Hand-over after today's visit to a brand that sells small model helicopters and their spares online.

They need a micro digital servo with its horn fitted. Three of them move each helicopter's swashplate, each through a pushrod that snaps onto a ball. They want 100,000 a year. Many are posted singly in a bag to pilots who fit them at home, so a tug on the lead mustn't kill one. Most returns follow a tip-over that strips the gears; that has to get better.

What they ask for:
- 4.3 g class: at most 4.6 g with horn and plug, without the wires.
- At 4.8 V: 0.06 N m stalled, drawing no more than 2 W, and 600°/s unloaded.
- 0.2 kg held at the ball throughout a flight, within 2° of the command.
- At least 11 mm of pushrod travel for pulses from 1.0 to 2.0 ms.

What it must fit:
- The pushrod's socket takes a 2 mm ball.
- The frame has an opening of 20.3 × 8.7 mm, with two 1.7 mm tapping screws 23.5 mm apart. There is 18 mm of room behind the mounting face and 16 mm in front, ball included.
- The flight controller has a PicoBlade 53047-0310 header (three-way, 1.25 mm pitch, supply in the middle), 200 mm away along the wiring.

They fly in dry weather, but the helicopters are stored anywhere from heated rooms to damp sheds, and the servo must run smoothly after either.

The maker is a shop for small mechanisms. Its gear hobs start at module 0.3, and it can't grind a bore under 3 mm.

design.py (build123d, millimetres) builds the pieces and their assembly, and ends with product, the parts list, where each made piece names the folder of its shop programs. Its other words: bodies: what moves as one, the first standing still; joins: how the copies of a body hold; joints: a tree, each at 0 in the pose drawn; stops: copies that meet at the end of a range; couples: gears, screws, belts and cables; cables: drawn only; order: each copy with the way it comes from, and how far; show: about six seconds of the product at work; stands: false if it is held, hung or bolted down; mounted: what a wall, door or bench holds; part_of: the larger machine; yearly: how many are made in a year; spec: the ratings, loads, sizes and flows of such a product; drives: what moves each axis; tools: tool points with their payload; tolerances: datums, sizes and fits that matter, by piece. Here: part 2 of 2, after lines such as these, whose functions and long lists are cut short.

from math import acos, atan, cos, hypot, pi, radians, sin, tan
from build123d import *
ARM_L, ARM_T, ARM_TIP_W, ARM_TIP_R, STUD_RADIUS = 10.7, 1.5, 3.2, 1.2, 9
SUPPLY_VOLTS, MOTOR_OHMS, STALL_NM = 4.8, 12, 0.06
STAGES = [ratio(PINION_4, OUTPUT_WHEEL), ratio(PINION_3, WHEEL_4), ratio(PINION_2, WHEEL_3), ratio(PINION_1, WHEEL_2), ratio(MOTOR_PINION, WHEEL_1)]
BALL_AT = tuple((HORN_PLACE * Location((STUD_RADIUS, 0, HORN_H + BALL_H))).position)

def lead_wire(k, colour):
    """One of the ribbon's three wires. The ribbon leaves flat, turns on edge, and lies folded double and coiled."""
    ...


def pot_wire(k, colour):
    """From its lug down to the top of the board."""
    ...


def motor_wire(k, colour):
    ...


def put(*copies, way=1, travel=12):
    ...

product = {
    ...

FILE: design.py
    "couples": [
        {"follows": "gear 4", "drive": "output", "ratio": -STAGES[0], "between": ["Gear 4-1", "Output gear-1"]},
        {"follows": "gear 3", "drive": "gear 4", "ratio": -STAGES[1], "between": ["Gear 3-1", "Gear 4-1"]},
        {"follows": "gear 2", "drive": "gear 3", "ratio": -STAGES[2], "between": ["Gear 2-1", "Gear 3-1"]},
        {"follows": "gear 1", "drive": "gear 2", "ratio": -STAGES[3], "between": ["Gear 1-1", "Gear 2-1"]},
        {"follows": "rotor", "drive": "gear 1", "ratio": -STAGES[4], "between": ["Motor pinion-1", "Gear 1-1"]},
    ],
    "drives": [{"joint": "output", "by": ["Motor-1", "Motor rotor-1"], "rated": STALL_NM / 3, "peak": STALL_NM, "speed": 600}],
    "tools": [{"on": "Ball stud-1", "at": BALL_AT, "payload_kg": 0.2}],
    # One rail: 4.8 V (3.7 to 5.5) from the flight controller, on the red and black wires of the lead to pads J1; 6 mA at rest, 0.4 A stalled.
    # Controller U1: on that rail through the filter R2, C2; the pulse comes on the orange wire through R1.
    # Motor: H-bridge Q1 to Q4 (0.7 A), each gate on its own pin of U1 and held off by a resistor; two wires to pads M1.
    # Potentiometer: ADC of U1, three wires to pads RV1, 1 mA.
    # There is no brake, fuse or stop button: taking the supply away frees the motor, and the drive ends 0.1 s after the last pulse.
    # U1 is programmed on the panel, before the wires are soldered. It stays 9 degrees short of the stops, and after 1 s of stall cuts the motor to 0.5 W.
    # The lead is one bonded ribbon, drawn as three wires
    "cables": [
        *[lead_wire(k, colour) for k, colour in enumerate(("black", "#c0281e", "#f08a24"))],
        *[pot_wire(k, colour) for k, colour in enumerate(("red", "white", "black"))],
        *[motor_wire(k, colour) for k, colour in enumerate(("red", "blue"))],
    ],
    "order": [
        {"put": ["Middle shell-1"]},
        put("Deck bush-1"),
        put("Long pin-1", "Short pin-1"),
        {"group": "motor", "steps": [{"put": ["Motor-1", "Motor rotor-1"]}, put("Motor pinion-1", travel=4)]}, put("@motor", way=-1, travel=18),
        # Pins, bores, teeth and journals are greased as they go in: 15 mg of PAO grease with PTFE and rust inhibitor, NLGI 1
        put("Gear 1-1"),
        put("Gear 2-1"),
        put("Gear 3-1"),
        put("Gear 4-1"),
        put("Output gear-1"),
        {"group": "cover", "steps": [{"put": ["Top shell-1"]}, put("Output bush-1", travel=4)]}, put("@cover"),
        # The case is turned over. The potentiometer centres itself on the output's tail before its glue sets.
        put("Potentiometer-1", "Potentiometer shaft-1", way=-1, travel=22),
        # The lead's bare ends go in through the bottom shell's slot, from outside, and the shell waits at the lead's far end
        # The board goes onto its pegs; the five short wires stand through their holes, and they and the lead are soldered from outside
        put("Control board-1", way=-1),
        # The bottom shell slides down the taut lead
        put("Bottom shell-1", way=-1),
        put("Case screw-1", "Case screw-2", way=-1, travel=22),
        # The stud's nut goes on with a drop of threadlocker
        {"group": "horn", "steps": [{"put": ["Horn-1"]}, put("Ball stud-1", travel=4), put("Stud nut-1", way=-1, travel=4)]}, put("@horn"),
        put("Horn screw-1"),
        put("Plug housing-1", "Plug contact-1", "Plug contact-2", "Plug contact-3"),
    ],
    "show": [
        {"move": {"output": 45}, "seconds": 0.8}, {"move": {"output": -45}, "seconds": 1.2},
        {"move": {"output": 80}, "seconds": 1.4}, {"move": {"output": -80}, "seconds": 1.8}, {"move": {"output": 0}, "seconds": 0.8},
    ],
    "part_of": "model helicopter",
    "stands": False,
    "mounted": ["Top shell-1"],
    "spec": {"grams": 4.6, "volts": SUPPLY_VOLTS, "watts": 2,
             "loads": [{"joint": "output", "newton_metres": STALL_NM},
                       {"on": "Ball stud-1", "newtons": round(1000 * STALL_NM / STUD_RADIUS, 1), "way": [0, 1, 0], "at": BALL_AT}]},
}
